**Background**

Contractors strip concrete and masonry inside standing buildings. Hand-held breakers expose people to vibration, dust and falling material. They need a remote-controlled demolition robot with its own breaker, worked by an operator who stands clear. We expect to build 150 a year.

**Goals**

- Strike floors, walls and ceilings. The chisel reaches at least 4.0 m ahead of the machine's centre and 4.2 m above the floor.
- Work all round from one standing place, as often as needed in either direction.
- Let the operator choose the chisel's angle and still reach over or under obstacles.
- Carry tools of up to 230 kg throughout that reach without tipping.
- Deliver at least 250 J a blow at 15 blows a second.
- Drive at 2.5 km/h and climb 20° ramps.

**Constraints**

- Stowed, it passes a clear opening 900 mm wide and 2,000 mm high, and fits a goods lift 3.0 m deep.
- Mass with breaker is at most 2,200 kg, for the floors it works on.
- Rated power is 18.5 kW, from a 400 V three-phase, 63 A site socket. No exhaust is allowed indoors.
- It works with our existing 2.4 GHz radio console, whose receiver needs 24 V and CAN and has two stop contacts.
- No load may drop if a supply line fails. Stop controls on machine and console halt all motion, and only a deliberate reset restores it.
- It works in concrete dust, falling rubble and water spray.

**Design reasoning**

## What the brief asks of the machine

The hard case is a 230 kg tool held level at full reach, over the machine's side. I budget 1,750 kg for the bare machine, 60 kg for ballast and 210 kg for the breaker. In that pose, the bare machine's centre of mass lies about 0.40 m ahead of the slew axis, and the tool's about 3.98 m. Together they lie at (1,750 × 0.40 + 230 × 3.98) / 1,980 = 0.82 m, which the ballast draws back to 0.77 m. These masses and centres are planning estimates.

## Standing up while narrow enough for a door

1. **Four folding outriggers.** The tracks end 0.39 m from the centre, so on tracks alone the machine falls over. Ballast 0.7 m behind the axis would have to weigh about 770 kg, which makes 2,750 kg and breaks the mass limit. The outriggers' soles bear out to 0.895 m sideways and fold up for travel. Two 20 mm plates bolted under the tail add 60 kg of ballast: without it the machine tips at 280 kg over the side, and three quarters of that, the share that excavators may carry, is only 210 kg.

2. **Leg cylinders of 70 mm bore.** With the arm over a corner, one foot takes about 13 kN. At 250 bar a cylinder pushes 96 kN on a 95 mm lever. The foot stands 606 mm from the pivot, so it gets 15 kN. In this stance the tracks hang 120 mm clear.

3. **Rubber tracks, 200 mm wide.** Each drive gives 1,170 Nm at a pitch radius of 160 mm, or 14.6 kN for the pair. A 20° ramp needs 6.8 kN plus rolling resistance. At 300°/s the machine does 3.0 km/h.

## Power without exhaust

4. **Electric motor and hydraulics.** An engine is ruled out indoors. Electric actuators would still leave the breaker needing another drive. One 18.5 kW motor therefore turns a 23 cm³ load-sensing pump: 65 l/min at the tool section's 150 bar is 16.3 kW. Above that the pump's power limiter cuts the flow.

5. **Two valve blocks and a rotary union.** With all valves in the body, four legs and two track motors would need twelve working lines through the slew centre. A lower block in the track frame reduces this to pressure, return, sensing and leak oil, plus a slip ring. The oil lines then never wind up, however far the body turns.

6. **Slew drive.** A 17-tooth pinion runs in the ring's 98 teeth. The rated 3.3 kNm turns an estimated 5,800 kg m² up to 36°/s in about 1.1 s. The drive has a spring brake, and relief valves that cap its torque at 3.3 kNm.

## An arm that reaches, folds and lifts

7. **Three arm sections of 975, 1,910 and 790 mm.** Two sections of about 1.25 m would meet the reach and pass the door. With the tool joint, though, they leave no spare movement once the chisel's place and angle are chosen. The third section lets the operator go over or under an obstacle.

8. **Cylinder 2 stands on the body, not on arm 1.** At full forward reach the load's moment about arm 2's pivot is 12.1 kNm. Mounted on arm 1, the cylinder would leave cylinder 1 to hold about 14.4 kNm. Cylinder 1 pulls 69 kN at 200 bar on a 197 mm lever, which is only 13.5 kNm. Standing on the body, cylinder 2 leaves it about 6 kNm.

9. **Arm cylinders.** Cylinders 1 to 3 have 80 mm bores and 45 mm rods; cylinder 4 has 70 and 40 mm.

| Joint | Worst load | Available at 200 bar |
|---|---|---|
| Arm 2 | 12.1 kNm | 15.5 kNm, at its shortest lever of about 154 mm |
| Arm 3 | 3.6 kNm | 11.3 kNm, at the raised end |
| Tool | 1.1 kNm | 3.4 kNm, pulling at the weaker end |

   Steel stops end arm 2's fold before its lever shrinks further. Cylinder 2 is the longest, at 1,265 mm run out. Taken as a bare 45 mm rod it buckles at 256 kN, twice its push at 250 bar.

10. **Closed boxes in S355.** Arm 2 is 140 × 187 mm with 10 mm walls. Just past its cheeks the static moment is 8.9 kNm, or about 52 MPa if the metal in the chamfered corners carries nothing. Arm 1 has 12 mm sides and closed boxes above and below cylinder 1's eye, because slewing twists it. Doublers 15 mm thick frame its window.

11. **Pins of 40 and 50 mm in greased bronze bushes.** A 100 kN push on a 40 mm pin and two 30 mm bushes gives 42 MPa. Slit sleeves, driven up cones, lock each pin in its fork and take up wear.

12. **Valves on the barrels.** Every arm cylinder carries a counterbalance valve and every leg cylinder a pair of pilot-operated checks. A burst hose then leaves the oil trapped.

## The blow

13. **A 54 mm stepped piston with a 56 mm stroke.** Pressure always lifts 327 mm², and a spool switches pressure onto 905 mm² above. Ideally that gives 578 mm² × 14.5 N/mm² × 0.056 m = 469 J. After losses I estimate 310 J at 19 Hz. At 50.7 cm³ a blow, this takes 58 l/min.

14. **A wedged tool mount.** Two hooks sit on trunnions, and a 1:20 cotter draws the adapter against the holder's heels. A separate 20 mm pin catches the tool if the cotter is lost.

## Making 150 a year

- **Frames, legs, arms:** mainly laser-cut and folded S355, welded, with pin seats finished in line afterwards. Sprockets, rockers, holder cheeks and hooks are wear plate.
- **Baseplate:** sand-cast ductile iron. One casting carries the ring seat, pads, rim and lifting eyes, and its weight sits low.
- **Ballast:** two flame-cut plates of mild steel.
- **Breaker body:** sand-cast ductile iron, with milled faces and drilled oil ways.
- **Hoods:** deep-drawn 2 mm steel, for the crowned top and recessed sides. The roof and front covers are folded.
- **Joint pins:** 42CrMo4, induction-hardened and ground.
- **Cylinders:** drawn barrels, honed; C45 rods, chromed after their eyes are welded on.
- **Bought:** motor, pump, valves, slew ring and drive, union, travel drives, tracks, cooler, switchgear and radio receiver.

## Hoses and cables

Hoses climb both sides of the arm through clamps; those for the tool linkage and the breaker end at couplings on its head. Steel pipes turn four of the left-hand lines forward inside the body, where hoses lack bending room. As drawn, the supply lead leaves over a raised cable arm, clear of the tracks; power rings in the union will make that arm needless. Stop contacts act through a safety relay, which drops the motor contactor and the valve supply.

## Assembly and service

1. Weld, bore and paint the structures; press in bushes; build and test the cylinders.
2. Fit rollers, idlers, drives and tracks, then brackets and legs.
3. Bolt the ballast under the baseplate. Fit the lower valves, union, slew ring, baseplate and slew drive.
4. Mount the arm foot and arm 1, then the power unit, tank, valves and electrics.
5. Add arms 2 and 3, the linkage and the breaker.
6. Lay hoses and cables, fill and bleed, close the covers, and test.

The tank has a hatch, drain plug and sight glass. The isolator is reached through the right hood. Joints have grease nipples.

## Check against the brief

| Target | Verdict |
|---|---|
| 4.0 m ahead | Met: 395 + 975 cos 66° + 1,910 + 790 + 1,117 = 4,609 mm, and 35 mm less with the chisel pressed home |
| 4.2 m up | Met: about 4.76 m, with arm 1 leaning back |
| All-round work | Missed in part: the slew joint is endless, but repeated turns one way wind the supply lead round the machine, and it must be led back. The lead must instead enter at the track frame and feed the body through 400 V rings in a larger union, guided clear of the tracks |
| Chisel angle, obstacles | Met: four joints in the arm's plane, one more than place and angle need. Floors are in reach too: as drawn, the chisel ends 3 mm above the floor, 3.35 m ahead |
| 230 kg tool | Cylinders suffice. Tipping to be tested: it starts at about 311 kg over the side |
| 250 J, 15 Hz | To be tested; estimate 310 J, 19 Hz |
| 2.5 km/h, 20° ramp | Speed met at 3.0 km/h; drive force suffices, grip to be tested |
| 900 mm opening | Met: 783 mm over the hood screws |
| 2,000 mm high, 3.0 m long | Not shown with the breaker on. Without it, with arm 1 right back and arm 2 level, the shield on arm 2 stands 1,285 + 145 + 145 = 1,575 mm high, and cable arm, arm 2 and cylinder 4's guard span 1,122 + 1,497 + 193 = 2,812 mm. A pose that stows the breaker too, under 2,000 mm high, must be worked out; if it needs over 3.0 m, the cable arm must fold |
| 2,200 kg | To be tested; budget 2,020 kg |
| 18.5 kW, 400 V, 63 A, no exhaust | Met: 34 A, electric |
| Radio console | 24 V, CAN and both stop contacts are wired to a receiver on the roof post. The machine's stop and reset buttons loop through its sockets; the buyer must confirm that the console's receiver has these, or the buttons need their own cable to the safety relay |
| Line failure, stop, reset | Provided for; to be tested |
| Dust, rubble, spray | Seals and guards fitted; to be tested |

**Weak spots**

- Tipping margin is thin, and sudden braking of a falling arm uses some of it up. The 60 kg of ballast, 0.635 m behind the axis, raises the tipping load to (1,750 × 0.495 + 60 × 1.53) / 3.085 = 311 kg, as excavators may carry only three quarters of theirs, here 233 kg. That is so close to 230 kg that weighing the first machine must settle the ballast.
- Arm 1's window edge would see about 280 MPa at a slew torque of 4.0 kNm. The slew drive's relief valves therefore cap that torque at the rated 3.3 kNm: 280 × 3.3 / 4.0 = 231 MPa, or 65% of yield. Strain there needs measuring, emergency stops included, as the spring brake may exceed that cap, and the welded edge needs a fatigue check.
- The tail clears the folded legs by only about 6 mm, and its ballast passes about 30 mm above the track frame, where rubble may catch. Both points are open: before release, the tolerances of tail and legs must be added up against those 6 mm, and the tail needs a deflector that pushes rubble off the frame.
- Hoses at arm 2's first clamp and at the breaker's right nipple may bend too tightly with the arms fully raised. I will inspect them on the first machine. Longer loops or swivel fittings must keep them above their least bend radius, or they may burst. That is missed so far: the loops must be worked out over the arms' whole travel. The model below still lacks these freer hoses and the union's power rings, and both hold up its release.
- A blank blow may briefly raise the breaker's cushion to 800–1,050 bar. Before release, liner and body must outlast repeated blank blows on a shielded bench.
- No joint has a position sensor, so accuracy depends on the operator's eye.

design.py (build123d, millimetres) builds the pieces and their assembly, and ends with product, the parts list, where each made piece names the folder of its shop programs. Its other words: bodies: what moves as one, the first standing still; joins: how the copies of a body hold; joints: a tree, each at 0 in the pose drawn; stops: copies that meet at the end of a range; loops: pins that close a linkage; couples: gears, screws, belts and cables; order: each copy with the way it comes from, and how far; show: about six seconds of the product at work; digs: goes into the ground; yearly: how many are made in a year; spec: the ratings, loads, sizes and flows of such a product; drives: what moves each axis; tools: tool points with their payload; harnesses: wires and cables with their ends, holds and runs, cut to length. Part 1 of 7:

FILE: design.py
"""Tracked, radio-controlled demolition robot: four outriggers, slewing body, three-part arm and hydraulic breaker."""
import functools
import math
from collections import namedtuple

from build123d import *


Eye = namedtuple("Eye", "x y r")  # an outline runs round this circle
Ram = namedtuple("Ram", "name bore rod tube closed stroke base_eye rod_eye block_at_gland")

# ---------------------------------------------------------------- axes
SLEW = -45  # the body's heading, from +x
ARM1_FOOT = (395, 740)  # ahead of the slew axis, above the floor
ARM1_LENGTH, ARM2_LENGTH, ARM3_LENGTH = 975, 1910, 790
ARM1_RISE, ARM2_RISE, ARM3_RISE, TOOL_TILT = 80, -4, -37, 11
RAM1_BASE, RAM1_TIP = (-350, 800), (260, -30)  # on the body, on arm 1
RAM2_BASE, RAM2_TIP = (715, 670), (465, -80)  # on the body, on arm 2
RAM3_BASE, RAM3_TIP = (1080, -135), (195, -150)  # on arm 2, on arm 3
RAM4_BASE, RAM4_TIP = (30, 140), (175, 50)  # on arm 3, on the rockers
ROCKER_PIVOT, ROCKER_LENGTH, LINK_LENGTH = (705, 5), 260, 170
ARM2_FOLD, ARM2_LIFT = -62, 52  # arm 2 on its stops; and with cylinder 2 run out and arm 1 forward
HOLDER_PIN = (147, -103)  # the link's pin, from the tool axis
LEG_PIVOT, LEG_DROP, LEG_Y, LEG_FOLD = (210, 412), -40, 930, 113
LEG_RAM_BASE, LEG_RAM_TIP = (167, 561), (558, 136)  # on the bracket, on the leg

# ---------------------------------------------------------------- pin joints
PIN, BIG_PIN, PIN_PLAY = 40, 50, 0.05
WIDE, MEDIUM, NARROW = 70, 50, 41  # half the room inside a fork
WIDE_OUT, MEDIUM_OUT, NARROW_OUT, TRUNNION_OUT = 85, 75, 56, 122  # half a fork's width
BUSH_WALL, BUSH_LENGTH, BUSH_FLANGE, BUSH_PRESS, END_PLAY = 4, 30, 3.5, 0.08, 0.5
BUSH_CLOSING = 0.07  # a bush is bored this much over, because pressing closes it
BOSS, BIG_BOSS, WELD_GAP = 70, 85, 0.2
SLEEVE_LENGTH, SLEEVE_DRAW, SLEEVE_SLIT = 14, 1.5, 3  # in the fork; proud of it, which takes up 0.4 of play or wear
SLEEVE_PRESS = 0.04  # over the bore: the slit lets it spring in, and the cone then holds it spread, at about 90 MPa from the M12 screw
WASHER_WALL, WASHER_CAP, WASHER_RIM = 5, 11, 15

# ---------------------------------------------------------------- cylinders
RAM1 = Ram("Cylinder 1", 80, 45, 95, 557, 338, WIDE, MEDIUM, False)
RAM2 = Ram("Cylinder 2", 80, 45, 95, 745, 520, WIDE, WIDE, False)
RAM3 = Ram("Cylinder 3", 80, 45, 95, 624, 430, MEDIUM, MEDIUM, False)
RAM4 = Ram("Cylinder 4", 70, 40, 80, 527, 305, MEDIUM, WIDE, True)
LEG_RAM = Ram("Leg cylinder", 70, 40, 80, 431, 258, NARROW, WIDE, False)
PRESSURE = (200, 250)  # bar: working; and raised for the legs, which is also the setting of the port relief valves
TOOL_PRESSURE = (150, 170)  # bar: the tool section's own limit, and its port relief valve
EYE_SEAT, EYE_SPIGOT = 28, 36  # floor of the eye's pocket from its centre; the pocket's diameter
CAP_SHOULDER, CAP_TOP, PISTON_LENGTH, GLAND_INSIDE, GLAND_FLANGE = 52, 56, 34, 36, 9
GLAND_THREAD, GLAND_PITCH, ROD_THREAD, ROD_PITCH = 4, 1.5, 27, 2  # the gland's thread is this much over the bore, so that its crests clear the seals
GLAND_RING, WIPER_SEAT = -29, (2, 6)  # from the barrel's end
GUIDE_GROOVE, GUIDE_WALL, SEAL_GROOVE = (9.5, 15.3), 1.5, (17.5, 25.5)  # in the piston, from its free face
ROD_LAND, ROD_LAND_START, ROD_RING, ROD_CORD = 30, 22, 27, 2.5  # the plain end that centres the piston, and the O-ring in it
PISTON_LOCK, SPANNER_CIRCLE = 12.4, 46  # the set screw, under the guide ring; four holes for a pin spanner
PORT_STUB, STUB_SPIGOT, STUB_SINK = 18, 9, 2.5
PORT_BLOCK, BLOCK_HEIGHT = (11, 100), 15  # its ends, from the barrel's port
VALVE_SEAT, HOLDING_VALVE, VALVE_HEIGHT, VALVE_WAYS = 14, (-10, 80), 24, (0, 70)  # the valve on each barrel: its face, its ends, its height, its two oil ways
VALVE_AXIS, VALVE_GRIP, HOSE_PORTS = VALVE_SEAT + VALVE_HEIGHT / 2, 16, (2, 68)
VALVE_SCREWS = [(y, z) for y in (-16, 16) for z in (20, 54)]
BLOCK_WIDTH, BLOCK_SADDLE, PIPE, PIPE_RISE, PIPE_SOCKET = 45, 5, 10, 7.5, 4
CORNER_BLOCK = (15, 20, 24)  # high, wide, long
ELBOW_REACH, ELBOW_NOSE = 11, 26

# ---------------------------------------------------------------- undercarriage
TRACK_X, TRACK_WIDTH, TRACK_Z, WHEEL_Y = 290, 200, 308, 540
TRACK_INNER, TRACK_CARCASS, TRACK_LUG, TRACK_PITCH, TRACK_LINKS, SPROCKET_TEETH = 150, 22, 16, 72, 44, 14
ROLLER, ROLLER_YS, AXLE, WHEEL_BORE = 90, (-250, 0, 250), 25, 32
ROLLER_WAIST, IDLER_HUB, HUB_NIPPLE = 44, 75, 20
WHEEL_SEAL, SEAL_POCKET, ROLLER_COLLAR, IDLER_COLLAR, SADDLE_WALL = (45, 62, 8), 13, 19, 11, 8
ROLLER_Z = TRACK_Z - TRACK_INNER + ROLLER / 2
BEAM_HALF, BEAM_WALL, BEAM_TOP, BEAM_SEAM, BEAM_SKIRT, BEAM_ENDS = 85, 6, 430, 394, 240, (-500, 300)
BEAM_WINDOW, BEAM_COVER_START, BEAM_COVER_WALL, BEAM_COVER_BOLTS = (-250, 332, 215, 384), -170, 4, [(y, 358) for y in (-145, 175)]
FORK_HALF, FORK_WALL, FORK_HEIGHT, FORK_TIP, FORK_BACK, YOKE = 78.5, 10, 60, -570, -345, 30
BULKHEAD_Y, REAR_BULKHEAD_Y, BULKHEAD_WALL, RAIL_PLAY = -120, 130, 20, 0.6
FRAME_HALF, FRAME_WALL, FRAME_END, FRAME_FLOOR, DECK_Z, DECK_WALL = 185, 10, 780, 214, 510, 10
END_WALL, BRACKET_WALL, NECK_SIZE, NECK_Z = 20, 15, 140, 445
BRACKET_WEB = [(85, 363), (115, 525)]  # its fold and its upper edge
END_BOLTS = [(x, NECK_Z + z) for x in (-145, -100, 100, 145) for z in (-45, 40)]
BELLY_BARS, BELLY_BOLTS = (-350, 350), (-130, 0, 130)
DRIVE_CIRCLE, SPROCKET_CIRCLE = 160, 186
LOWER_VALVE_Y, LOWER_VALVE_BOLTS = -420, [(x, y) for x in (-65, 65) for y in (-115, 115)]
LEG_WALL, LEG_TOP, LEG_CHAMFER, LEG_WEB = 6, 215, 30, (252, 650)
SHOE_HEEL, SHOE_TOE, SHOE_WIDTH, SHOE_WALL, SOLE = 728, 905, 170, 12, 12
SHOE_LIP, SHOE_RISE, SOLE_BOLTS, SOLE_BAR, SOLE_SQUEEZE = 56, 35, [(38, y) for y in (-32, 32)], 8, 1  # the upturned ends, and the bolts through them
LEG_GUARD_TILT, LEG_GUARD_TOP, LEG_GUARD_WALL = 9, 98, 4
GUARD_POSTS, POST_WALL, POST_HALF, POST_SCREWS = (21, 116), 15, 48, (-36, 36)  # on the cylinder's eye and on its barrel; the leg's back passes under the rest of the guard

# ---------------------------------------------------------------- slew
RING_Z, RING_HEIGHT, RING_OUT, RING_RACE, RING_INNER_BOLTS, RING_OUTER_BOLTS, RING_BOLTS = 540, 60, 560, 480, 436, 530, 18
MODULE, RING_TEETH, PINION_TEETH, PINION_WIDTH, PINION_BORE, BACKLASH = 4, 98, 17, 45, 32, 0.3
SPLINES, SPLINE_WIDTH, SPLINE_TIPS = 8, 6, 38  # ISO 14, 8 x 32 x 38
SLEW_DRIVE_Y, SLEW_DRIVE_BOLTS, UNION_BOLTS = -MODULE * (RING_TEETH - PINION_TEETH) / 2, 130, 145
STOP_BOLTS, STOP_PLAY = [(-30, 95), (30, 95)], 1  # the fork only turns the union's rotor, and leaves it free across
UNION_SEAT, UNION_FLAT, REGISTER_PLAY = 110, 32, 0.06  # union and inner ring sit in registers that are cut on one axis in the welded frame
RING_PILOT, PILOT_PLAY, UNION_PORTS = 5, 0.2, 16  # the baseplate's recess centres the ring, and so sets the gears' backlash
TEETH_GREASE, DECK_DRAINS = (196, 0), [(0, -150), (0, 150)]

# ---------------------------------------------------------------- body: x forward, y to its left
BASE_Z, FLOOR_Z, LEDGE_Z, RIM_Z, RIM_WALL, DRAFT = 605, 625, 725, 745, 16, 1.5
BODY_HALF, NOSE, TAIL, TAIL_RADIUS, CHEEK_X, CHEEK_SLOPE, NOSE_LEAN = 388, 555, -790, 110, 230, 0.2, 0.28  # the tail swings inside the folded outriggers
HOOD_TOP, HOOD_APEX, HOOD_CROWN, HOOD_WALL, SLOT_HALF, SEAM = 1185, -330, 2250, 2, 140, 3
COVER_BACK, COVER_TOP = 185, 955
HOOD_SCREWS, COVER_SCREWS, SCREW_Z = (-660, -390, -120, 150), (270, 490), 735
LAMP_Y, LAMP_Z, LAMP_SIZE, LIFT_WINDOW, LIFT_RIBS = 222, 676, (104, 80), 180, (636, 714)
ROOF_TILT, ROOF_WALL, ROOF_FRONT = 7, 3, -400
ROOF_BOLTS = [(x, y) for x in (-50, 50) for y in (-50, 50)]
POST_BOLTS = [(x, y) for x in (-50, 50) for y in (-55, 55)]
PAD_Z, BOSS_Z = FLOOR_Z + 5, RING_Z + RING_HEIGHT - RING_PILOT  # the milled pads on the floor, and the bosses under it
SOLE_WALL, SOLE_STOCK, FOOT_SPACER = 18, 2, 30
FOOT_SOLE, ANCHOR_SOLE, FOOT_DOWELS = (288, -136, NOSE - 8, 136), (-436, -93, -285, 93), [(320, 0), (510, 0)]
FLOOR_DRAINS = [(-490, 10), (-250, 300), (-400, -280), (215, 280), (255, -335)]
BALLAST_WALL, BALLAST_INSET, BALLAST_FRONT = 20, 20, -505  # two plates under the tail, 60 kg in all, which end behind the floor's drain
BALLAST_BOLTS = [(x, y) for x in (-720, -540) for y in (-200, 200)]
FOOT_BOLTS = [(x, y) for x in (315, 375, 435, 495) for y in (-110, 110)]
ANCHOR_BOLTS = [(x, y) for x in (-405, -310) for y in (-48, 48)]
GIRDER_TOP, HOSE_GATE, FRONT_GATE, REAR_GATE = 860, 120, (46, 678, 230, 798), (-170, 735)  # openings in the girders of the arm's foot
MOTOR_AT, MOTOR_HEIGHT, BELL_LENGTH = (-300, 230, 815), 160, 190  # middle of the flange face
MOTOR_FEET = [(x, y) for x in (-108, -362) for y in (-108, 108)]
MOTOR_SPIGOT, MOTOR_CIRCLE, MOTOR_SHAFT = 250, 300, 42  # IEC 60072 flange FF300 and shaft 42 x 110
MOTOR_SHAFT_END, MOTOR_FOOT = 110, 17
JAW_HUB, JAW_SPIDER, HUB_SCREW = 45, 24, 80  # jaw coupling size 38; its first hub is flush with the motor shaft's end
MOTOR_RECESS = MOTOR_SPIGOT + 0.15  # in the bell housing; the coupling's spider takes up the play
PUMP_PILOT, PUMP_BOLTS, PUMP_SHAFT = 101.6, 146, 22.2  # SAE J744 two-bolt flange B
# The tank is. It steps up from a sump in the nose to a wing over the pump, and holds 21 l at the sight glass; cylinders, hoses and cooler hold 15 l more.
# The 8 l of air over the glass take the 3.7 l of all rods and the 1.3 l of 50 K of warming, with 3 l to spare.
TANK_Y, TANK_HALF, TANK_WALL, TANK_LID = 237, 89, 3, 8
TANK_BACK, TANK_STEP, TANK_SUMP, TANK_FRONT, TANK_RIDGE = -265, 74, 290, 440, 110  # x
TANK_FLOOR, TANK_SHELF, TANK_WING, TANK_EAVE, TANK_TOP = 645, 738, 945, 995, 1085  # z
TANK_LEG = 135
TANK_BOLTS = [(TANK_FRONT + 16, y) for y in (-55, 55)] + [(TANK_LEG, side * (TANK_HALF + 12)) for side in (-1, 1)]
DRAIN_PLUG, SIGHT_AT, SIGHT_WINDOW = (395, 0), (100, 1000), 36
VALVE_AT, VALVE_FEET = (255, -240, FLOOR_Z), [(x, y) for x in (-152, 152) for y in (-68, 68)]
VALVE_PITCH, VALVE_TOP, VALVE_NOSE, VALVE_SECTIONS = 42, 135, 22, ("slew", "arm 2", "rocker", "arm 3", "tool", "arm 1")
COOLER_AT, COOLER_FEET = (-730, -100, 645), [(x, y) for x in (-20, 20) for y in (-178, 178)]
CABINET_AT, CABINET, CABINET_WALL, CABINET_LIP = (-390, -190, 645), (490, 380, 165), 2, 16
CABINET_FEET = [(x, z) for x in (-225, 225) for z in (42, 135)]
LID_SCREWS = [(x, CABINET[1] + CABINET_LIP / 2) for x in (-215, 0, 215)] + [(side * (CABINET[0] + CABINET_LIP) / 2, y) for side in (-1, 1) for y in (120, 260)]
LID_HOOKS = [(x, -CABINET_LIP / 2) for x in (-215, 0, 215)]  # these screws stay in; the lid's slots drop behind their heads
GASKET, GASKET_ROOM = 3, 2  # free, and as the lid squeezes it down to the standoffs
RAIL, RAIL_Y, RAIL_ENDS, RAIL_STUDS, RAIL_GAP = (35, 7.5, 27, 1), 260, (-28, 194), (29, 129), 2  # top-hat rail EN 60715 TH 35: width, height, width of its back, wall
RAIL_DEVICES = ("Control breaker", "Power supply", "Safety relay")
DEVICES = {"Motor breaker": (-195, 190, 55, 130, 120), "Contactor": (-130, 190, 55, 130, 115), "Soft starter": (-65, 190, 55, 130, 140),
           "Control breaker": (0, RAIL_Y, 36, 90, 80), "Power supply": (72, RAIL_Y, 65, 124, 127), "Safety relay": (160, RAIL_Y, 45, 100, 110)}  # x, y, width, height, depth
SWITCH_AT, SWITCH_SHAFT, SWITCH_STUDS, SWITCH_WINDOW = (-195, 210), 8, 50, 90  # the main switch, on the lid
SOCKETS = {"J1": ["+24V", "GND", "SAFE", "FAN_FEED"], "J2": [*[f"VALVE{k}" for k in range(1, 13)], "SAFE", "SAFE", "PRESSURE", "+24V"], "J3": ["+24V", "LAMPS", "+24V", "GREASE"],
           "J4": ["SAFE", "GND", "CANH", "CANL"], "J5": ["+24V", "LAMPS", "OIL_HEAT", "GND", "FILTER", "GND"],
           "J6": ["+24V", "GND", "CANH", "CANL", "+24V", "BEACON", "FAN_FEED", "FAN"], "J7": ["+24V", "RUN", "TRIP", "GND"]}  # the controller's nets, from pin 1
BOARD_AT, BOARD, BOARD_HOLES = (115, 100, 8), (170, 100, 1.6), [(x, y) for x in (-80, 0, 80) for y in (-45, 45)]

# ---------------------------------------------------------------- arm: x along each link, z across it
ARM1_WALL, ARM3_WALL, WEB_WALL, FORK_PLATE = 12, 12, 8, 15
BOX_TOP, BOX_BOTTOM, BOX_SEAM, BOX_CHAMFER, BOX_WALL, BOX_END, FLANGE_WALL = 145, -42, 35, 30, 10, 1325, 20
BRACKET_TOP = BOX_BOTTOM + BOX_CHAMFER - WIDE + MEDIUM  # where the head's brackets meet the box's chamfers
HEAD_START, HEAD_END, HEAD_Z = BOX_END + FLANGE_WALL, 1730, 55
COUPLING_X, COUPLING_Y, COUPLING_ZS, COUPLING_TILT, COUPLING_ENDS = 1650, 118, (80, 44, 2), 12, (-85, 125)
HOSE = {5: 12, 6: 14, 10: 18, 12: 22, 16: 26, 32: 42}  # outside diameter by bore
CLAMP_HOSES = {"tool": (-44, 12), "arm 3": (-11, 10), "rocker": (11, 10), "thin": (40, 5), "arm 2": (62, 10)}  # place, bore
LANES = {"arm 2": (70, 775), "rocker": (110, 775), "arm 3": (150, 775), "tool": (198, 780), "sensing": (74, 744), "pressure": (108, 736), "return": (128, 697),
         "union pressure": (180, 700), "union return": (210, 703), "union sensing": (146, 728), "drain": (165, 712)}  # x, z in the girders' front opening
# Steel pipes turn the left lines forward. They lie 40 or more apart at both ends, which leaves a spanner room on every nut
BENDS = {"tool": (16, None), "arm 3": (12, 222), "rocker": (12, 190), "arm 2": (12, 150)}  # diameter, x of the second bend
BEND_START, BEND_END, PIPE_STAY = 30, 270, 10
UNION_NUT, UNION_FERRULE, FERRULE = {12: 22, 16: 30}, {12: 22, 16: 26}, (30, 66)  # by the pipe's diameter; the ferrule's ends, from the pipe's end
PIPE_CLAMP, PIPE_SCREWS = (BEND_END + sum(FERRULE) / 2, LANES["tool"][1]), (25, 108)
PIPE_WAYS = {"tool": 0, "arm 3": 48, "rocker": 90, "thin": 122, "arm 2": 156}
CLAMP_SCREWS, CLAMP_HEIGHT, FOOT_CLAMP, STAY_Y, STAY_WALL = (-26, 26), 36, (300, 845, 0), 130, 6
ARM1_CLAMP, ARM2_CLAMPS = (620, -65, 28), ((400, 72, 0), (800, 72, 0))  # x, z, slant
SHIELD_X, SHIELD_SCREWS, TAB_SCREW, TAB_WALL = 985, [(x, y) for x in (-75, -35) for y in (-18, 18)], (990, 88), 4
LUG_BOLTS, LUG_WALL = [(1380, -52), (1425, -52)], 12
GUARD_WALL, GUARD_TOP, GUARD_PLAY, GUARD_SCREW, GUARD_SKIRT, KEEPER_X = 3, 64, 1, 110, -8, -458
BARREL_GUARD_TOP = GUARD_TOP - GUARD_WALL - GUARD_PLAY
# The adapter is located by its jaws on the trunnions and by its plate on the holder's heels. The cotter wedges both tight; the loose lock pin only catches the tool if the cotter is lost.
LOCK_PIN, LOCK_AT, LOCK_HOLES, HOOK_PLAY, JAW_PLAY = 20, (118, -28), (20.5, 23), 0.5, 0.1  # its holes in cheeks and hooks
COTTER_AT, COTTER, COTTER_TAPER, COTTER_DRAW = (97, -60), (48, 15), 1 / 20, 15  # middle of its straight flank; mean width, thickness; its travel either way takes up 1.7 at the heels
COTTER_WINDOW, COTTER_SCREW, HOLDER_HEEL = (-64, 3), 13, (148, 178)  # the first two from that flank

# ---------------------------------------------------------------- breaker: z up its axis, from the top of its flange
BREAKER_AT, ADAPTER_WALL, ADAPTER_IN, TRUNNION = (36, -190), 20, 100, 62
FLANGE_HALF, FLANGE_THICK, BOLT_LAND, BODY_LENGTH, NOSE_LENGTH, BODY_FLAT = 135, 25, 101, 600, 62, 72
FLANGE_BOLTS = [(x, y) for x in (-116, 116) for y in (-40, 40)]
FLANGE_SCREWS = [(x, y) for x in (-116, 116) for y in (-110, 110)]
BODY_ROWS = [(-20, -90, 88, 84), (-130, -91, 86, 84), (-240, -91, 85, 84), (-330, -90, 84, 84), (-420, -86, 84, 84), (-545, -82, 82, 82)]  # z, back, front, half width
PORT_FACE, PORT_WALL, PORT_Z, OIL_X, GREASE_X, PORT_SCREWS = 89, 46, -140, -10, 15, [(-32, -125), (32, -125), (0, -178)]
PORT_SINK = (15, 9)  # counterbores for the port covers' screws
NIPPLE_Y, NIPPLE_Z, HOSE_SLOT_Y = PORT_FACE + PORT_WALL - 12.5, PORT_SCREWS[0][1] + 19, 134
CHISEL, CHISEL_TOP, CHISEL_PLAY, CHISEL_TIP, TOOL_BUSH, TOOL_BUSH_OUT = 60, -398, 35, -926, 80, 48
RETAINER_Y, RETAINER_Z, RETAINER = 29, -485, (22, 56)
CHISEL_FLAT = (RETAINER_Z - RETAINER[1] / 2 - CHISEL_PLAY - 2, RETAINER_Z + RETAINER[1] / 2 - 0.15, RETAINER_Y - RETAINER[0] / 2 - 0.3)  # from, to, half the waist
# The striking unit is. On 65 l/min at 145 bar, against 15 in the return line, it works out at about 310 J and 19 Hz, over a stroke of 56.
HAMMER_BORE, LOWER_STEM, UPPER_STEM, HAMMER_PLAY = 54, 50, 42, 0.06  # 327 mm2 always lift the piston, 905 mm2 drive it down: it stalls at 54 bar of back pressure
HAMMER_STROKE, RESTRICTOR = 56, 5  # the narrow start of the return way slows the upstroke, and so matches the pressure to the flow
HAMMER_LANDS, HAMMER_LENGTH = (122, 171, 210, 226), 354  # edges from its nose; the groove between them drains the pilot line
# Past the striking point the piston shuts the feed groove after 4, and squeezes 8.5 cm3 of oil back through the play of the cushion: it stops in 18 to 25 of the next 26.
# The hanging chisel is out of its reach.
OVERRUN, HAMMER_TRAVEL, CUSHION_BORE, FEED_HOLE = 30, 96, HAMMER_BORE + 0.08, 12
HAMMER_REST = CHISEL_TOP - OVERRUN
LINER, LINER_PLAY, LINER_TOP, LINER_FOOT, LINER_STEP = 72, 0.03, -90, -370, HAMMER_REST + HAMMER_LANDS[0]  # a slip fit, which leaves its bores as ground
LINER_BLEED, LINER_SEAL, LINER_RELIEF, LINER_RING, LINER_PIN = -317.5, -322, -332, -345, -364
LINER_SPIGOT, SPIGOT_Z, RING_LEAD = 69, -328, 5  # its O-ring sits on a smaller end, passes the cross holes untouched, and is closed by a cone below them
WORK_Z, PILOT_Z, DRAIN_Z, SENSE_Z, FEED_Z = -104, -180, -195, -222.5, -274  # ways into the liner
THROAT, VENT_Z, THRUST_Z, THRUST_LENGTH = 60, -386, CHISEL_TOP - 6, 50  # the body's shoulder between liner and thrust ring
TOP_COVER, TOP_WALL, TOP_BOSS, TOP_SCREWS = 148, 12, 60, (112, 4, 62)  # its screws: circle, count, bearing
FRONT_WAYS, WORK_PORT = -9, 185  # bearings of the working and pilot ways from the spool, and of the liner's working port
LINER_GROOVES = ((90, DRAIN_Z, LINER_BLEED, PORT_Z), (180, SENSE_Z, SENSE_Z, PILOT_Z))  # drain, pilot: bearing, hole, from, to
SPOOL_X, SPOOL, PLUNGER, SPOOL_FLOOR, SPOOL_TRAVEL, SPOOL_EDGES, VALVE_PLUG = -58, 20, 14, -188, 20, (12, 26, 66.5, 81.5, 144), (28, 60)
PLUG_RING, PLUG_LEAD = -21, (30.6, 4)  # the valve plug's O-ring, 29.2 across in its groove; mouth and length of the cone of 18 degrees that closes it, ISO 3601-2
GALLERY_RADIUS, GALLERY_BEARING, GAS_Z, GAS_FACE, GAS_BOLTS, GAS_BORE, DIAPHRAGM = 56, 215, -215, -89, 92, 68, 77
GAS_POCKET, GAS_RIM, GAS_DISH, GAS_TOP, DIAPHRAGM_WALL = 14, 4, (36, -9), 44, 3  # the support's dish: diameter and height of its floor
GAS_FOOT, GAS_LAND = 38, (57, -11)  # on the support's back: its foot; diameter and height of the flat land on which its fine holes start
BUSH_GROOVE, BUSH_PASTE, BUSH_TOP, PASTE_Y = 30.5, 50, 80, -60  # over the nose; the paste way in the body's wall
CROSS_PINS = [(-50, RETAINER_Z), (-40.3, BUSH_GROOVE - BODY_LENGTH)]  # x, z of the pins that keep the retainers and the chisel bush

# ================================================================ modelling helpers
X, Y, Z = Vector(1, 0, 0), Vector(0, 1, 0), Vector(0, 0, 1)
CUT = Mode.SUBTRACT
PITCH = {3: 0.5, 4: 0.7, 5: 0.8, 6: 1, 8: 1.25, 10: 1.5, 12: 1.75, 16: 2, 20: 2.5}
CLEAR = {3: 3.4, 4: 4.5, 5: 5.5, 6: 6.6, 8: 9, 10: 11, 12: 13.5, 16: 17.5, 20: 22}
BEND = {2: 2, 3: 6, 4: 8, 6: 14, 8: 18, 10: 20, 12: 20}  # inside radius by thickness
EDGE_BREAK = 0.3  # on all cut edges before coating, and not drawn: the adapter plate and the breaker's flange are chamfered on the mill, the others brushed by hand
S355, S235, DC01, C45, CRMO, BRONZE, IRON = "structural steel S355", "mild steel S235", "steel DC01", "steel C45", "alloy steel 42CrMo4", "phosphor bronze", "ductile iron"
HARD_PLATE = "wear steel 450 HB"
ORANGE, GREY, DARK, PALE, YELLOW = "#d9552b paint", "#7c8085 paint", "#4c4f55 paint", "#b4b4b0 paint", "#e9bb32 paint"
PIECES, HOLES = {}, []


def piece(name, **entry):
    """Enters a piece in the parts list. Its shape carries the list of its drilled holes."""
    def enter(make):
        @functools.cache
        def build():
            first = len(HOLES)
            shape = make()
            shape.label, shape.holes = name, HOLES[first:]
            return shape
        PIECES[name] = entry
        return build
    return enter


def made(name, material, finish, **more):
    return piece(name, folder=name.lower().replace(" ", "_"), material=material, finish=finish, **more)


def bought(name, sold_as, finish, grams, material="steel", **more):
    return piece(name, bought=sold_as, finish=finish, grams=grams, material=material, **more)


def thread(male, d, start, way, length, pitch=None):
    return {"male": male, "d": d, "pitch": pitch or PITCH[d], "from": list(Vector(start)), "to": list(Vector(start) + way * length)}


def polar(length, angle, origin=(0, 0)):
    return origin[0] + length * math.cos(math.radians(angle)), origin[1] + length * math.sin(math.radians(angle))


def circle_of(diameter, count, start=0, origin=(0, 0)):
    return [polar(diameter / 2, start + 360 * k / count, origin) for k in range(count)]


def contour(*nodes):
    """A face from nodes in anticlockwise order: (x, y) is a corner, (x, y, r) a rounded corner, Eye a circle that the edge runs round."""
    spans = []
    for a, b in zip(nodes, nodes[1:] + nodes[:1]):
        ra, rb = (n.r if isinstance(n, Eye) else 0 for n in (a, b))
        gap = Vector(*b[:2]) - Vector(*a[:2])
        way = gap.normalized().rotate(Axis.Z, math.degrees(math.asin((ra - rb) / gap.length)))
        spans.append([Vector(*a[:2]) + way.cross(Z) * ra, Vector(*b[:2]) + way.cross(Z) * rb, way])
    arcs = []
    for node, before, after in zip(nodes, spans[-1:] + spans[:-1], spans):
        if len(node) == 3 and not isinstance(node, Eye):
            back = node[2] * math.tan(math.radians(before[2].get_angle(after[2])) / 2)
            before[1], after[0] = before[1] - before[2] * back, after[0] + after[2] * back
        arcs.append([Edge.make_tangent_arc(before[1], before[2], after[0])] if len(node) == 3 else [])
    face = Face(Wire([edge for arc, span in zip(arcs, spans) for edge in (*arc, Edge.make_line(*span[:2]))]))
    return face if face.normal_at().Z > 0 else -face


def strip(path, wall, radius=None):
    """The section of a folded sheet: path is one of its faces, and the metal lies to the left of it."""
    radius = radius or BEND[wall]
    ways = [(Vector(b) - Vector(a)).normalized() for a, b in zip(path, path[1:])]
    near, far = [], []
    for point, before, after in zip(path, ways[:1] + ways, ways + ways[-1:]):
        other = Vector(point) + Z.cross(before + after) * (wall / (1 + before.dot(after)))
        turn = before.cross(after).Z
        near.append((*point, radius + wall * (turn > 0)) if abs(turn) > 1e-9 else point)
        far.append((other.X, other.Y, radius + wall * (turn < 0)) if abs(turn) > 1e-9 else (other.X, other.Y))
    return contour(*near, *far[::-1])


def oblong(x0, y0, x1, y1, radius=0):
    return contour(*[(x, y, radius) if radius else (x, y) for x, y in ((x0, y0), (x1, y0), (x1, y1), (x0, y1))])


def slot(a, b, width):
    return contour(Eye(*a, width / 2), Eye(*b, width / 2))


def discs(diameter, *centres):
    return [Face(Wire.make_circle(diameter / 2, Plane(Vector(centre)))) for centre in centres or [(0, 0)]]


def hexagon(across):
    return contour(*circle_of(across / math.cos(math.pi / 6), 6))


def both_sides(*half):
    """The right half of a symmetric outline, from the bottom up, completed by its left half."""
    return [*half, *[Eye(-n.x, n.y, n.r) if isinstance(n, Eye) else (-n[0], *n[1:]) for n in half[::-1] if n[0]]]


def pad(faces, start, end, plane=Plane.XY, mode=Mode.ADD):
    """Extrudes a sketch on a plane, between two distances from it."""
    extrude([plane.offset(start) * face for face in (faces if isinstance(faces, list) else [faces])], end - start, dir=plane.z_dir, mode=mode)


def spin(*profile, plane=Plane.XY, mode=Mode.ADD):
    """Revolves a profile of (diameter, height) about the normal of a plane."""
    revolve(plane * (Plane.XZ * contour(*[(d / 2, z) for d, z in profile])), Axis(plane.origin, plane.z_dir), mode=mode)


def drill(d, places, way, depth, blind=False, **finish):
    """Holes along way from each place: plain, countersunk, ream=d, or tap=d with its tap_depth and pitch."""
    tools = []
    for place in places:
        mouth = Plane(Vector(place), z_dir=way)
        HOLES.append({"at": list(mouth.origin), "along": list(mouth.z_dir), "d": d, "depth": depth, "blind": blind, **finish})
        side = [(finish.get("ream", d) / 2, 0), (finish.get("ream", d) / 2, depth)] + [(d / 2, depth)] * (blind and "ream" in finish)
        if "tap" in finish:
            side = [(finish["tap"] / 2, 0), (finish["tap"] / 2, finish["tap_depth"])] + [(d / 2, finish["tap_depth"]), (d / 2, depth)] * (depth > finish["tap_depth"])
        if "countersink" in finish:
            side[:1] = [(finish["countersink"] / 2, 0), (side[0][0], finish["countersink"] / 2 - side[0][0])]
        section = contour((0, 0), *side, (0, depth + 0.3 * d * blind))
        tools.append(Solid.revolve(mouth * (Plane.XZ * section), 360, Axis(mouth.origin, mouth.z_dir)))
    add(tools, mode=CUT)


def tap(d, places, way, depth, blind=False, pitch=None, drilled=None):
    pitch = pitch or PITCH[d]
    drill(round(d - pitch, 1), places, way, drilled or depth + round(3 * pitch) * blind, blind, tap=d, tap_depth=depth, pitch=pitch)


def ream(d, places, way, depth):
    drill(round(d - 0.3, 1), places, way, depth, ream=d)


def on(plane, height, points):
    return [plane.from_local_coords((*point, height)) for point in points]


def plate(outline, wall, *windows, plane=Plane.XY):
    """A flat plate, standing on the plane, with its windows."""
    pad(outline, 0, wall, plane)
    if windows:
        pad(list(windows), 0, wall, plane, CUT)


def upright(wall):
    """The sketch plane of a plate that is centred on the arm's plane."""
    return Plane.XZ.offset(-wall / 2)


def across(wall, *points):
    """Points on such a plate's right-hand face."""
    return [(x, -wall / 2, z) for x, z in points]


def tube(outer, inner, start, end, lead=0.0, plane=Plane.XY):
    """A turned ring; lead is the chamfer at both mouths of its bore."""
    bore = [(inner + 2 * lead, end), (inner, end - lead), (inner, start + lead), (inner + 2 * lead, start)] if lead else [(inner, end), (inner, start)]
    spin((outer, start), (outer, end), *bore, plane=plane)


def ingate(gate, wide, deep, length=0):
    """A casting's gate, on the parting. Without a length it is the flat pad that stays on the piece."""
    return gate * Solid.extrude(Plane.YZ.offset(-8) * contour(*both_sides((wide / 2, 0), (wide / 2 - 2, deep))), X * (8 + length))


def gear(teeth, low, high, thinner):
    """Involute teeth of 20 degrees between two radii, one of them on +x."""
    pitch, rad = MODULE * teeth / 2, math.radians(20)
    base = pitch * math.cos(rad)
    def half(r):
        roll = math.acos(min(1, base / r))
        return math.degrees((math.pi * MODULE / 2 - thinner) / (2 * pitch) + math.tan(rad) - rad - math.tan(roll) + roll)
    start, edges = max(low, base), []
    for k in range(teeth):
        at = 360 * k / teeth
        up, down = ([polar(r, at + s * half(r)) for r in (start, (start + high) / 2, high)] for s in (-1, 1))
        gap = at + half(start), at + 360 / teeth - half(start)
        root = [down[0], *[polar(low + 1.8, gap[0]), polar(low, gap[0] + 1.6), polar(low, gap[1] - 1.6), polar(low + 1.8, gap[1])] * (low < start), polar(start, gap[1])]
        edges += [Edge.make_three_point_arc(*up), Edge.make_line(up[2], down[2]), Edge.make_three_point_arc(*down[::-1]), *map(Edge.make_line, root, root[1:])]
    return Face(Wire(edges))


# ================================================================ fasteners
# Class 10.9 or better. Screws go into tapped holes with medium thread locker.
SCREW_KINDS = {"Cap screw": "ISO4762", "Hex bolt": "ISO4017", "Countersunk screw": "ISO10642", "Button screw": "ISO7380"}
CAP_HEAD = {3: (5.5, 2.5), 4: (7, 3), 5: (8.5, 4), 6: (10, 5), 8: (13, 6), 10: (16, 8), 12: (18, 10), 16: (24, 14), 20: (30, 17)}  # head, key
HEX_HEAD = {8: (13, 5.3), 10: (16, 6.4), 12: (18, 7.5), 16: (24, 10)}  # across flats, height
BUTTON_HEAD = {6: (10.5, 3.3, 4), 8: (14, 4.4, 5)}  # head, height, key
SUNK_HEAD = {8: (17.9, 5), 12: (26.9, 8)}  # head, key
SUNK_M12, LOCK_WASHER, COTTER_WASHER = SUNK_HEAD[12][0], 3.4, 2.5


@functools.cache
def make_screw(kind, d, length):
    with BuildPart() as screw:
        spin((0, -length), (d - 1.2, -length), (d, 0.6 - length), (d, 0), (0, 0))
        if kind == "Cap screw":
            pad(discs(CAP_HEAD[d][0]), 0, d)
            pad(hexagon(CAP_HEAD[d][1]), d / 2, d, mode=CUT)
        elif kind == "Hex bolt":
            pad(hexagon(HEX_HEAD[d][0]), 0, HEX_HEAD[d][1])
        elif kind == "Button screw":
            head, height, key = BUTTON_HEAD[d]
            spin((0, 0), (head, 0), (head, 0.15 * height), (0.8 * head, 0.65 * height), (0.45 * head, height), (0, height))
            pad(hexagon(key), 1, height, mode=CUT)
        else:
            head, key = SUNK_HEAD[d]
            spin((0, (d - head) / 2), (d, (d - head) / 2), (head, 0), (0, 0))
            pad(hexagon(key), -0.4 * d, 0, mode=CUT)
    return screw.part


def lock_nut(d, across, height, overall):
    with BuildPart() as nut:
        plate(hexagon(across), height, *discs(d))
        tube(0.94 * across, d, height, overall)
    return nut.part


@piece("Lock nut M16", bought="ISO7040 M16")
def make_lock_nut_m16():
    return lock_nut(16, 24, 14.8, 19.6)


@piece("Lock nut M4", bought="ISO10511 M4")
def make_lock_nut_m4():
    return lock_nut(4, 7, 3.2, 5)


@piece("Washer M8", bought="ISO7089 M8")
def make_washer_m8():
    return plain_ring(16, 8.4, 0, 1.6, 0)


@bought("Lock washer M16", "wedge-lock washer pair 17 x 25.4 x 3.4", "zinc steel", 7)
def make_lock_washer_m16():
    return plain_ring(25.4, 17, 0, LOCK_WASHER, 0)


@bought("Lock washer M8", "wedge-lock washer pair 8.7 x 16.6 x 2.5", "zinc steel", 3)
def make_lock_washer_m8():
    return plain_ring(16.6, 8.7, 0, COTTER_WASHER, 0)


@bought("Wide lock washer", "wedge-lock washer pair 17 x 30.7 x 3.4", "zinc steel", 12)
def make_wide_lock_washer():
    return plain_ring(30.7, 17, 0, LOCK_WASHER, 0)


@bought("Grease nipple", "grease nipple DIN 71412 A M6", "zinc steel", 3, threads=[thread(True, 6, (0, 0, 0), -Z, 5)])
def make_grease_nipple():
    with BuildPart() as nipple:
        spin((0, -5), (6, -5), (6, 3), (4.5, 6), (6.5, 8), (4, 10), (0, 10))
        pad(hexagon(7), 0, 3)
    return nipple.part


DOWEL_OVER, DOWEL_SEAT = 0.01, 0.02  # a dowel is ground to m6, and the hole that grips it is reamed this much under


def dowel(d, length):
    with BuildPart() as pin:
        spin((0, -length), (d - 1, -length), (d + DOWEL_OVER, 1.5 - length), (d + DOWEL_OVER, 0), (0, 0))
    return pin.part


def rubber_mount(d, height, size, stud, tapped):
    with BuildPart() as mount:
        spin((0, -stud), (size, -stud), (size, 0), (d, 0), (d, height), (size, height), (size, height - tapped), (0, height - tapped))
    return mount.part


@bought("Motor mount", "rubber buffer mount 50 x 30 M10, stud 28 mm and tapped hole", "black rubber", 150, threads=[thread(True, 10, (0, 0, 0), -Z, 28), thread(False, 10, (0, 0, 30), -Z, 9)])
def make_motor_mount():
    return rubber_mount(50, 30, 10, 28, 9)


@bought("Rubber mount", "rubber buffer mount 30 x 20 M8, stud 20 mm and tapped hole", "black rubber", 45, threads=[thread(True, 8, (0, 0, 0), -Z, 20), thread(False, 8, (0, 0, 20), -Z, 7)])
def make_rubber_mount():
    return rubber_mount(30, 20, 8, 20, 7)


# ================================================================ pin joints: a hardened pin with coned ends, locked in its fork by two slit sleeves that washers drive up the cones
def cone_at(d, depth):
    """The diameter of the pin's cone at a depth under the fork's face."""
    return d - 7 + 4 * depth / SLEEVE_LENGTH


def expander_pin(d, half):
    end, shoulder = half - 1, half - SLEEVE_LENGTH
    side = [(d - PIN_PLAY, shoulder - 1.5), (cone_at(d, SLEEVE_LENGTH), shoulder - 0.5), (cone_at(d, SLEEVE_LENGTH), shoulder), (cone_at(d, 1), end), (0, end)]
    with BuildPart() as pin:
        spin(*[(across, -z) for across, z in side[::-1]], *side)
        for way in (Z, -Z):
            tap(12, [way * end], -way, 25, blind=True)
    return pin.part


def expander_sleeve(d):
    """Cut right through on one side, so that it spreads freely."""
    outer = d + SLEEVE_PRESS
    with BuildPart() as sleeve:
        spin((cone_at(d, SLEEVE_LENGTH), -SLEEVE_LENGTH), (d - 1, -SLEEVE_LENGTH), (outer, 1 - SLEEVE_LENGTH), (outer, SLEEVE_DRAW), (cone_at(d, 0), SLEEVE_DRAW), (cone_at(d, 0), 0))
        pad(oblong(-SLEEVE_SLIT / 2, 0, SLEEVE_SLIT / 2, d), -SLEEVE_LENGTH, SLEEVE_DRAW, mode=CUT)
    return sleeve.part


def expander_washer(d, capped):
    top = [(d - 2, WASHER_WALL), (d - 2, WASHER_CAP - 2), (d - 6, WASHER_CAP), (SUNK_M12, WASHER_CAP), (CLEAR[12], WASHER_CAP - (SUNK_M12 - CLEAR[12]) / 2)] if capped else [(CLEAR[12], WASHER_WALL)]
    with BuildPart() as washer:
        spin((CLEAR[12], 0), (d + WASHER_RIM, 0), (d + WASHER_RIM, WASHER_WALL - 0.5), (d + WASHER_RIM - 1, WASHER_WALL), *top)
    return washer.part


def flanged_bush(pin, outer, flange):
    bore = pin + BUSH_CLOSING
    with BuildPart() as bush:
        spin((bore, -BUSH_LENGTH), (outer - 1, -BUSH_LENGTH), (outer + BUSH_PRESS, 2 - BUSH_LENGTH), (outer + BUSH_PRESS, 0), (flange, 0), (flange, BUSH_FLANGE), (bore + 2, BUSH_FLANGE), (bore, BUSH_FLANGE - 1))
    return bush.part


def boss_half(fork):
    return fork - END_PLAY - BUSH_FLANGE


def plain_ring(outer, inner, start, end, lead=1.0):
    with BuildPart() as ring:
        tube(outer, inner, start, end, lead)
    return ring.part


def greased_boss(outer, inner, half):
    with BuildPart() as boss:
        tube(outer, inner, -half, half, 1)
        tap(6, [(-outer / 2, 0, 0)], X, (outer - inner) / 2 + 1)
    return boss.part


@made("Main pin", CRMO, "steel")
def make_main_pin():
    return expander_pin(BIG_PIN, WIDE_OUT)


@made("Wide pin", CRMO, "steel")
def make_wide_pin():
    return expander_pin(PIN, WIDE_OUT)


@made("Medium pin", CRMO, "steel")
def make_medium_pin():
    return expander_pin(PIN, MEDIUM_OUT)


@made("Narrow pin", CRMO, "steel")
def make_narrow_pin():
    return expander_pin(PIN, NARROW_OUT)


@made("Tool pin", CRMO, "steel")
def make_tool_pin():
    return expander_pin(PIN, TRUNNION_OUT)


@made("Main sleeve", C45, "#85847f steel")
def make_main_sleeve():
    return expander_sleeve(BIG_PIN)


@made("Pin sleeve", C45, "#85847f steel")
def make_pin_sleeve():
    return expander_sleeve(PIN)


@made("Main washer", C45, "#85847f steel")
def make_main_washer():
    return expander_washer(BIG_PIN, capped=True)


@made("Pin washer", C45, "#85847f steel")
def make_pin_washer():
    return expander_washer(PIN, capped=True)


@made("Leg washer", C45, "zinc steel")
def make_leg_washer():
    return expander_washer(PIN, capped=False)


@made("Main bush", BRONZE, "bronze")
def make_main_bush():
    return flanged_bush(BIG_PIN, BIG_PIN + 2 * BUSH_WALL, BIG_BOSS - 8)


@made("Pin bush", BRONZE, "bronze")
def make_pin_bush():
    return flanged_bush(PIN, PIN + 2 * BUSH_WALL, BOSS - 8)


@made("Wheel bush", BRONZE, "bronze")
def make_wheel_bush():
    return flanged_bush(AXLE, WHEEL_BORE, 44)


@made("Main boss", S355, ORANGE)
def make_main_boss():
    return greased_boss(BIG_BOSS, BIG_PIN + 2 * BUSH_WALL, boss_half(WIDE))


@made("Arm boss", S355, ORANGE)
def make_arm_boss():
    return greased_boss(BOSS, PIN + 2 * BUSH_WALL, boss_half(WIDE))


@made("Bracket boss", S355, GREY)
def make_bracket_boss():
    return greased_boss(BOSS, PIN + 2 * BUSH_WALL, boss_half(WIDE))


@made("Arm collar", S355, ORANGE)
def make_arm_collar():
    return plain_ring(BOSS, PIN, MEDIUM, MEDIUM_OUT, 0.5)


@made("Head collar", S355, DARK)
def make_head_collar():
    return plain_ring(BOSS, PIN, MEDIUM, MEDIUM_OUT, 0.5)


@made("Leg collar", S355, GREY)
def make_leg_collar():
    return plain_ring(BOSS, PIN, WIDE, WIDE_OUT, 0.5)


@made("Trunnion", S355, DARK)
def make_trunnion():
    with BuildPart() as trunnion:
        tube(TRUNNION, PIN, WIDE, TRUNNION_OUT, 0.5)
        tube(TRUNNION + 12, TRUNNION, WIDE_OUT, ADAPTER_IN - HOOK_PLAY)  # centres the adapter's hooks
    return trunnion.part


# ================================================================ cylinders: z from the base eye toward the rod, pins along y, ports on +x
def barrel_end(ram):
    return CAP_TOP + PISTON_LENGTH + ram.stroke + GLAND_INSIDE


def port_heights(ram):
    """The port under the valve, then the one at the pipe's far end."""
    return sorted((CAP_TOP + 8, barrel_end(ram) - GLAND_INSIDE - 5), reverse=ram.block_at_gland)


def rod_length(ram):
    """From the rod eye's centre to the piston's far face."""
    return ram.closed - CAP_TOP


def cylinder_eye(fork):
    with BuildPart() as eye:
        tube(BOSS, PIN + 2 * BUSH_WALL, -boss_half(fork), boss_half(fork), 1)
        pad(discs(EYE_SPIGOT), EYE_SEAT, BOSS, Plane.XZ, CUT)
        tap(6, [(-BOSS / 2, 0, 0)], X, 12)
    return eye.part


def cylinder_cap(ram):
    """Bevelled at 45 degrees for a weld through the barrel's whole wall, which its spigot backs."""
    root = ram.bore + 2
    with BuildPart() as cap:
        spin((0, EYE_SEAT), (EYE_SPIGOT - WELD_GAP, EYE_SEAT), (EYE_SPIGOT - WELD_GAP, BOSS / 2), (ram.rod + 15, BOSS / 2), (ram.tube, CAP_SHOULDER - 10), (ram.tube, CAP_SHOULDER - (ram.tube - root) / 2),
             (root, CAP_SHOULDER), (ram.bore - 0.1, CAP_SHOULDER), (ram.bore - 0.1, CAP_TOP - 1), (ram.bore - 2, CAP_TOP), (0, CAP_TOP))
    return cap.part


def cylinder_barrel(ram):
    end, mouth = barrel_end(ram), ram.bore + GLAND_THREAD
    with BuildPart() as barrel:
        spin((ram.bore, CAP_SHOULDER), (ram.tube, CAP_SHOULDER), (ram.tube, end), (mouth + 1, end), (mouth, end - 0.5), (mouth, end - 20),
             (mouth - 1.08 * GLAND_PITCH, end - 20), (ram.bore, end - 24.5))  # a cone of 15 degrees leads the seals in
        drill(STUB_SPIGOT, [(ram.tube / 2, 0, port_heights(ram)[0])], -X, STUB_SINK + 0.3, blind=True)
        drill(6, [(ram.tube / 2, 0, z) for z in port_heights(ram)], -X, 10)
    return barrel.part


def barrel_thread(ram):
    return [thread(False, ram.bore + GLAND_THREAD, (0, 0, barrel_end(ram)), -Z, 20, GLAND_PITCH)]

def groove(land, floor, start, end):
    return [(land, start), (floor, start), (floor, end), (land, end)]


def cylinder_gland(ram):
    pilot, mouth, guide, (inner, outer) = ram.bore - 0.08, ram.bore + GLAND_THREAD, ram.rod + 0.1, WIPER_SEAT
    with BuildPart() as gland:
        spin((guide, -GLAND_INSIDE), (pilot - 2, -GLAND_INSIDE), (pilot, 2 - GLAND_INSIDE), *groove(pilot, ram.bore - 4.8, GLAND_RING - 2, GLAND_RING + 2), (pilot, -18), (mouth, -16), (mouth, -4), (ram.bore - 1, -4), (ram.bore - 1, 0),
             (ram.tube, 0), (ram.tube, GLAND_FLANGE - 1), (ram.tube - 2, GLAND_FLANGE), (ram.rod + 5, GLAND_FLANGE), (ram.rod + 5, outer), (ram.rod + 8, outer), (ram.rod + 8, inner), (guide, inner),  # open for the wiper's lip
             *groove(guide, ram.rod + 10, -4, -12))
        drill(5, on(Plane.XY, GLAND_FLANGE, circle_of(ram.tube - 15, 2, 90)), -Z, 5, blind=True)  # for a pin spanner
    return gland.part


def gland_thread(ram):
    return [thread(True, ram.bore + GLAND_THREAD, (0, 0, -4), -Z, 13, GLAND_PITCH)]


def piston_blank(ram):
    land, relief = ram.bore - 0.5, ram.bore - 4
    with BuildPart() as piston:
        spin((ROD_THREAD, 0), (relief, 0), (relief, 7), (land, 7.5), *groove(land, ram.bore - 2 * GUIDE_WALL, *GUIDE_GROOVE), *groove(land, ram.bore - 10, *SEAL_GROOVE), (land, 28.5), (relief, 29), (relief, PISTON_LENGTH),
             (ROD_LAND + 1.2, PISTON_LENGTH), (ROD_LAND, PISTON_LENGTH - 2), (ROD_LAND, ROD_LAND_START - 1), (ROD_THREAD, ROD_LAND_START - 1))
    return piston.part


def cylinder_piston(ram):
    """Runs on its guide ring. It is drawn against the rod's shoulder with 520 Nm, or 95 kN, which is more than the rod ever pulls."""
    with BuildPart() as piston:
        add(piston_blank(ram))
        drill(8, on(Plane.XY, 0, circle_of(SPANNER_CIRCLE, 4, 45)), Z, 8, blind=True)
        drill(CLEAR[5], [(ram.bore / 2, 0, PISTON_LOCK)], -X, (ram.bore - ROD_THREAD) / 2 - 10, blind=True)
        tap(5, [(ROD_THREAD / 2 + 10, 0, PISTON_LOCK)], -X, 11)
    return piston.part


def cylinder_rod(ram):
    top, land, relief = rod_length(ram), ROD_LAND - 0.06, ROD_THREAD - 3
    with BuildPart() as rod:
        spin((0, 0), (relief, 0), (ROD_THREAD, 1.5), (ROD_THREAD, ROD_LAND_START - 4), (relief, ROD_LAND_START - 4), (relief, ROD_LAND_START), (land - 1, ROD_LAND_START), (land, ROD_LAND_START + 1),
             *groove(land, ROD_LAND - 1.6 * ROD_CORD, ROD_RING - 1.7, ROD_RING + 1.7), (land, PISTON_LENGTH), (ram.rod - 2, PISTON_LENGTH), (ram.rod, PISTON_LENGTH + 3),
             (ram.rod, top - BOSS / 2), (EYE_SPIGOT - WELD_GAP, top - BOSS / 2), (EYE_SPIGOT - WELD_GAP, top - EYE_SEAT), (0, top - EYE_SEAT))
    return rod.part


ROD_END = [thread(True, ROD_THREAD, (0, 0, 0), Z, ROD_LAND_START - 4, ROD_PITCH)]
PISTON_BORE = [thread(False, ROD_THREAD, (0, 0, 0), Z, ROD_LAND_START - 1, ROD_PITCH)]


def guide_ring(ram):
    return plain_ring(ram.bore - 0.06, ram.bore - 2 * GUIDE_WALL, GUIDE_GROOVE[0] + 0.1, GUIDE_GROOVE[1] - 0.1, 0)


def feed_pipe(ram):
    near, far = port_heights(ram)
    return plain_ring(PIPE, PIPE - 3, PORT_BLOCK[1] - PIPE_SOCKET, abs(far - near) - CORNER_BLOCK[2] / 2 + PIPE_SOCKET, 0)


def lip_seal(inner, outer, height):
    """A U-cup as fitted; its lips press 0.35 into rod and groove."""
    with BuildPart() as seal:
        spin((inner - 0.7, 0), (inner + 2.5, 0), ((inner + outer) / 2, height / 2), (outer - 2.5, 0), (outer + 0.7, 0), (outer, height), (inner, height))
    return seal.part


def rod_wiper(rod):
    """As fitted: its lip ends flush with the gland's face and presses 0.35 on the rod."""
    with BuildPart() as wiper:
        spin((rod + 1, 0), (rod + 8.7, 0), (rod + 8, 4), (rod + 4.5, 4), (rod + 1.5, 7), (rod - 0.7, 7), (rod + 1, 3))
    return wiper.part


def o_ring(bore, cord):
    with BuildPart() as ring:
        Torus((bore + cord) / 2, cord / 2)
    return ring.part


@piece("Rod ring", bought="ORING 26x2.5", material="rubber NBR")
def make_rod_ring():
    return o_ring(ROD_LAND - 1.6 * ROD_CORD, ROD_CORD)


@piece("Piston screw", bought="ISO4026 M5x8")
def make_piston_screw():
    with BuildPart() as screw:
        pad(discs(5), -8, 0)
        pad(hexagon(2.5), -3, 0, mode=CUT)
    return screw.part


@made("Port stub", S355, PALE)
def make_port_stub():
    return port_stub()


def port_stub(stock=0):
    """Takes the oil from the barrel straight up to the valve's O-ring. It is welded all round its bevel before the block goes on, and faced with it."""
    spigot = STUB_SPIGOT - WELD_GAP
    with BuildPart() as stub:
        spin((6, -STUB_SINK), (spigot, -STUB_SINK), (spigot, 0), (spigot + 2, 0), (PORT_STUB, (PORT_STUB - spigot) / 2 - 1), (PORT_STUB, VALVE_SEAT + stock), (6, VALVE_SEAT + stock))
    return stub.part


def port_block(ram):
    """Carries the valve beside the stub, and leads its second way into the pipe. Every hole is blind, so the saddle stays dry."""
    (start, end), far = PORT_BLOCK, VALVE_WAYS[1]
    with BuildPart() as block:
        plate(oblong(-BLOCK_SADDLE, -BLOCK_WIDTH / 2, BLOCK_HEIGHT, BLOCK_WIDTH / 2), end - start, *discs(ram.tube, (-ram.tube / 2, 0)), plane=Plane.XY.offset(start))
        pad(oblong(VALVE_SEAT, -BLOCK_WIDTH, BLOCK_HEIGHT, BLOCK_WIDTH), start, HOLDING_VALVE[1] + 1, mode=CUT)
        drill(PIPE + 0.1, [(PIPE_RISE, 0, end)], -Z, 14, blind=True)
        drill(6, [(VALVE_SEAT, 0, far)], -X, 8, blind=True)
        drill(6, [(PIPE_RISE, 0, end)], -Z, end - far, blind=True)
        drill(5, on(Plane.YZ, VALVE_SEAT, VALVE_SCREWS), -X, 13, blind=True, tap=6, tap_depth=11, pitch=PITCH[6])
    return block.part


@made("Port block", S355, PALE)
def make_port_block():
    return port_block(RAM1)


@made("Port block 70", S355, PALE)
def make_port_block_70():
    return port_block(RAM4)


@made("Corner block", S355, PALE)
def make_corner_block():
    high, wide, long = CORNER_BLOCK
    with BuildPart() as block:
        pad(oblong(0, -wide / 2, high, wide / 2), -long / 2, long / 2)
        drill(PIPE + 0.1, [(PIPE_RISE, 0, -long / 2)], Z, 16, blind=True)
        drill(6, [(0, 0, 0)], X, 6)
    return block.part


def hose_seats(leg):
    """The mouth and the way out of the port for the near chamber, then the far one."""
    return [(Vector(VALVE_AXIS, side * BLOCK_WIDTH / 2, HOSE_PORTS[side > 0 and not leg]), Y * side) for side in (-1, 1)]


def hose_threads(leg):
    return [thread(False, 14, mouth, -out, 10, 1.5) for mouth, out in hose_seats(leg)]


def holding_valve(leg):
    (start, end), top, cartridge = HOLDING_VALVE, VALVE_SEAT + VALVE_HEIGHT, 6 if leg else 14
    with BuildPart() as valve:
        pad(oblong(VALVE_SEAT, -BLOCK_WIDTH / 2, top, BLOCK_WIDTH / 2), start, end)
        pad(Pos(VALVE_AXIS, 0) * Rot(0, 0, 30) * hexagon(17), start - cartridge, end + cartridge)  # a cartridge stands out of each end
        pad(discs(CLEAR[6], *VALVE_SCREWS), VALVE_SEAT, top, Plane.YZ, CUT)
        pad(discs(11, *VALVE_SCREWS), VALVE_SEAT + VALVE_GRIP, top, Plane.YZ, CUT)
        pad(discs(6, *[(0, z) for z in VALVE_WAYS]), VALVE_SEAT, VALVE_AXIS + 3, Plane.YZ, CUT)
        for mouth, out in hose_seats(leg):
            tap(14, [mouth], -out, 10, pitch=1.5, drilled=14 if leg else 26)
    return valve.part


@bought("Load holding valve", "dual pilot-operated check valve, flange mounted with its O-rings, ports M14 x 1.5, 350 bar", "zinc steel", 650, threads=hose_threads(leg=True))
def make_load_holding_valve():
    return holding_valve(leg=True)


# An overloaded cylinder blows off at 280 bar whatever the back pressure, through its hose and the centred spool into the tank; the thinnest barrel yields at 480.
@bought("Counterbalance valve", "dual counterbalance valve with vented spring chambers, flange mounted with its O-rings, ports M14 x 1.5, 40 l/min, pilot ratio 4:1, set to 280 bar", "zinc steel", 700, threads=hose_threads(leg=False))
def make_counterbalance_valve():
    return holding_valve(leg=False)


@bought("Hose elbow", "banjo elbow M14 x 1.5 with hollow bolt, 315 bar", "zinc steel", 80, threads=[thread(True, 14, (0, 0, 0), -Z, 8, 1.5)])
def make_hose_elbow():
    with BuildPart() as elbow:
        spin((0, -8), (14, -8), (14, 0), (20, 0), (20, 20), (0, 20))
        pad(hexagon(17), 20, 24)
        pad(discs(16, (0, ELBOW_REACH)), 0, ELBOW_NOSE, Plane.YZ)
        pad(discs(7), -8, 15, mode=CUT)
        pad(discs(6, (0, ELBOW_REACH)), 0, ELBOW_NOSE, Plane.YZ, CUT)
    return elbow.part


@made("Wide eye", S355, PALE)
def make_wide_eye():
    return cylinder_eye(WIDE)


@made("Medium eye", S355, PALE)
def make_medium_eye():
    return cylinder_eye(MEDIUM)


@made("Narrow eye", S355, PALE)
def make_narrow_eye():
    return cylinder_eye(NARROW)


@made("Cylinder cap 80", S355, PALE)
def make_cylinder_cap_80():
    return cylinder_cap(RAM1)


@made("Gland 80", IRON, PALE, threads=gland_thread(RAM1))
def make_gland_80():
    return cylinder_gland(RAM1)


@made("Piston 80", IRON, "steel", threads=PISTON_BORE)
def make_piston_80():
    return cylinder_piston(RAM1)


@bought("Guide ring 80", "piston guide tape 5.6 x 1.5, bronze-filled PTFE, scarf-cut for bore 80", "#8a5a32 plastic", 6, "PTFE", flexible=True)
def make_guide_ring_80():
    return guide_ring(RAM1)


@bought("Piston seal 80", "double-acting piston seal 80 x 70 x 8, NBR", "black rubber", 12, "rubber NBR")
def make_piston_seal_80():
    return lip_seal(RAM1.bore - 10, RAM1.bore, 7.5)


@bought("Rod seal 45", "hydraulic rod seal 45 x 55 x 7.3, polyurethane u-cup, 400 bar", "blue rubber", 6, "TPU")
def make_rod_seal_45():
    return lip_seal(RAM1.rod, RAM1.rod + 10, 7.3)


@bought("Wiper 45", "rod wiper seal 45 x 53 x 7, NBR", "black rubber", 3, "rubber NBR")
def make_wiper_45():
    return rod_wiper(RAM1.rod)


@bought("Gland ring 80", "O-ring 75 x 3, NBR", "black rubber", 2, "rubber NBR")
def make_gland_ring_80():
    return o_ring(RAM1.bore - 5, 3)


@made("Cylinder cap 70", S355, PALE)
def make_cylinder_cap_70():
    return cylinder_cap(RAM4)


@made("Gland 70", IRON, PALE, threads=gland_thread(RAM4))
def make_gland_70():
    return cylinder_gland(RAM4)
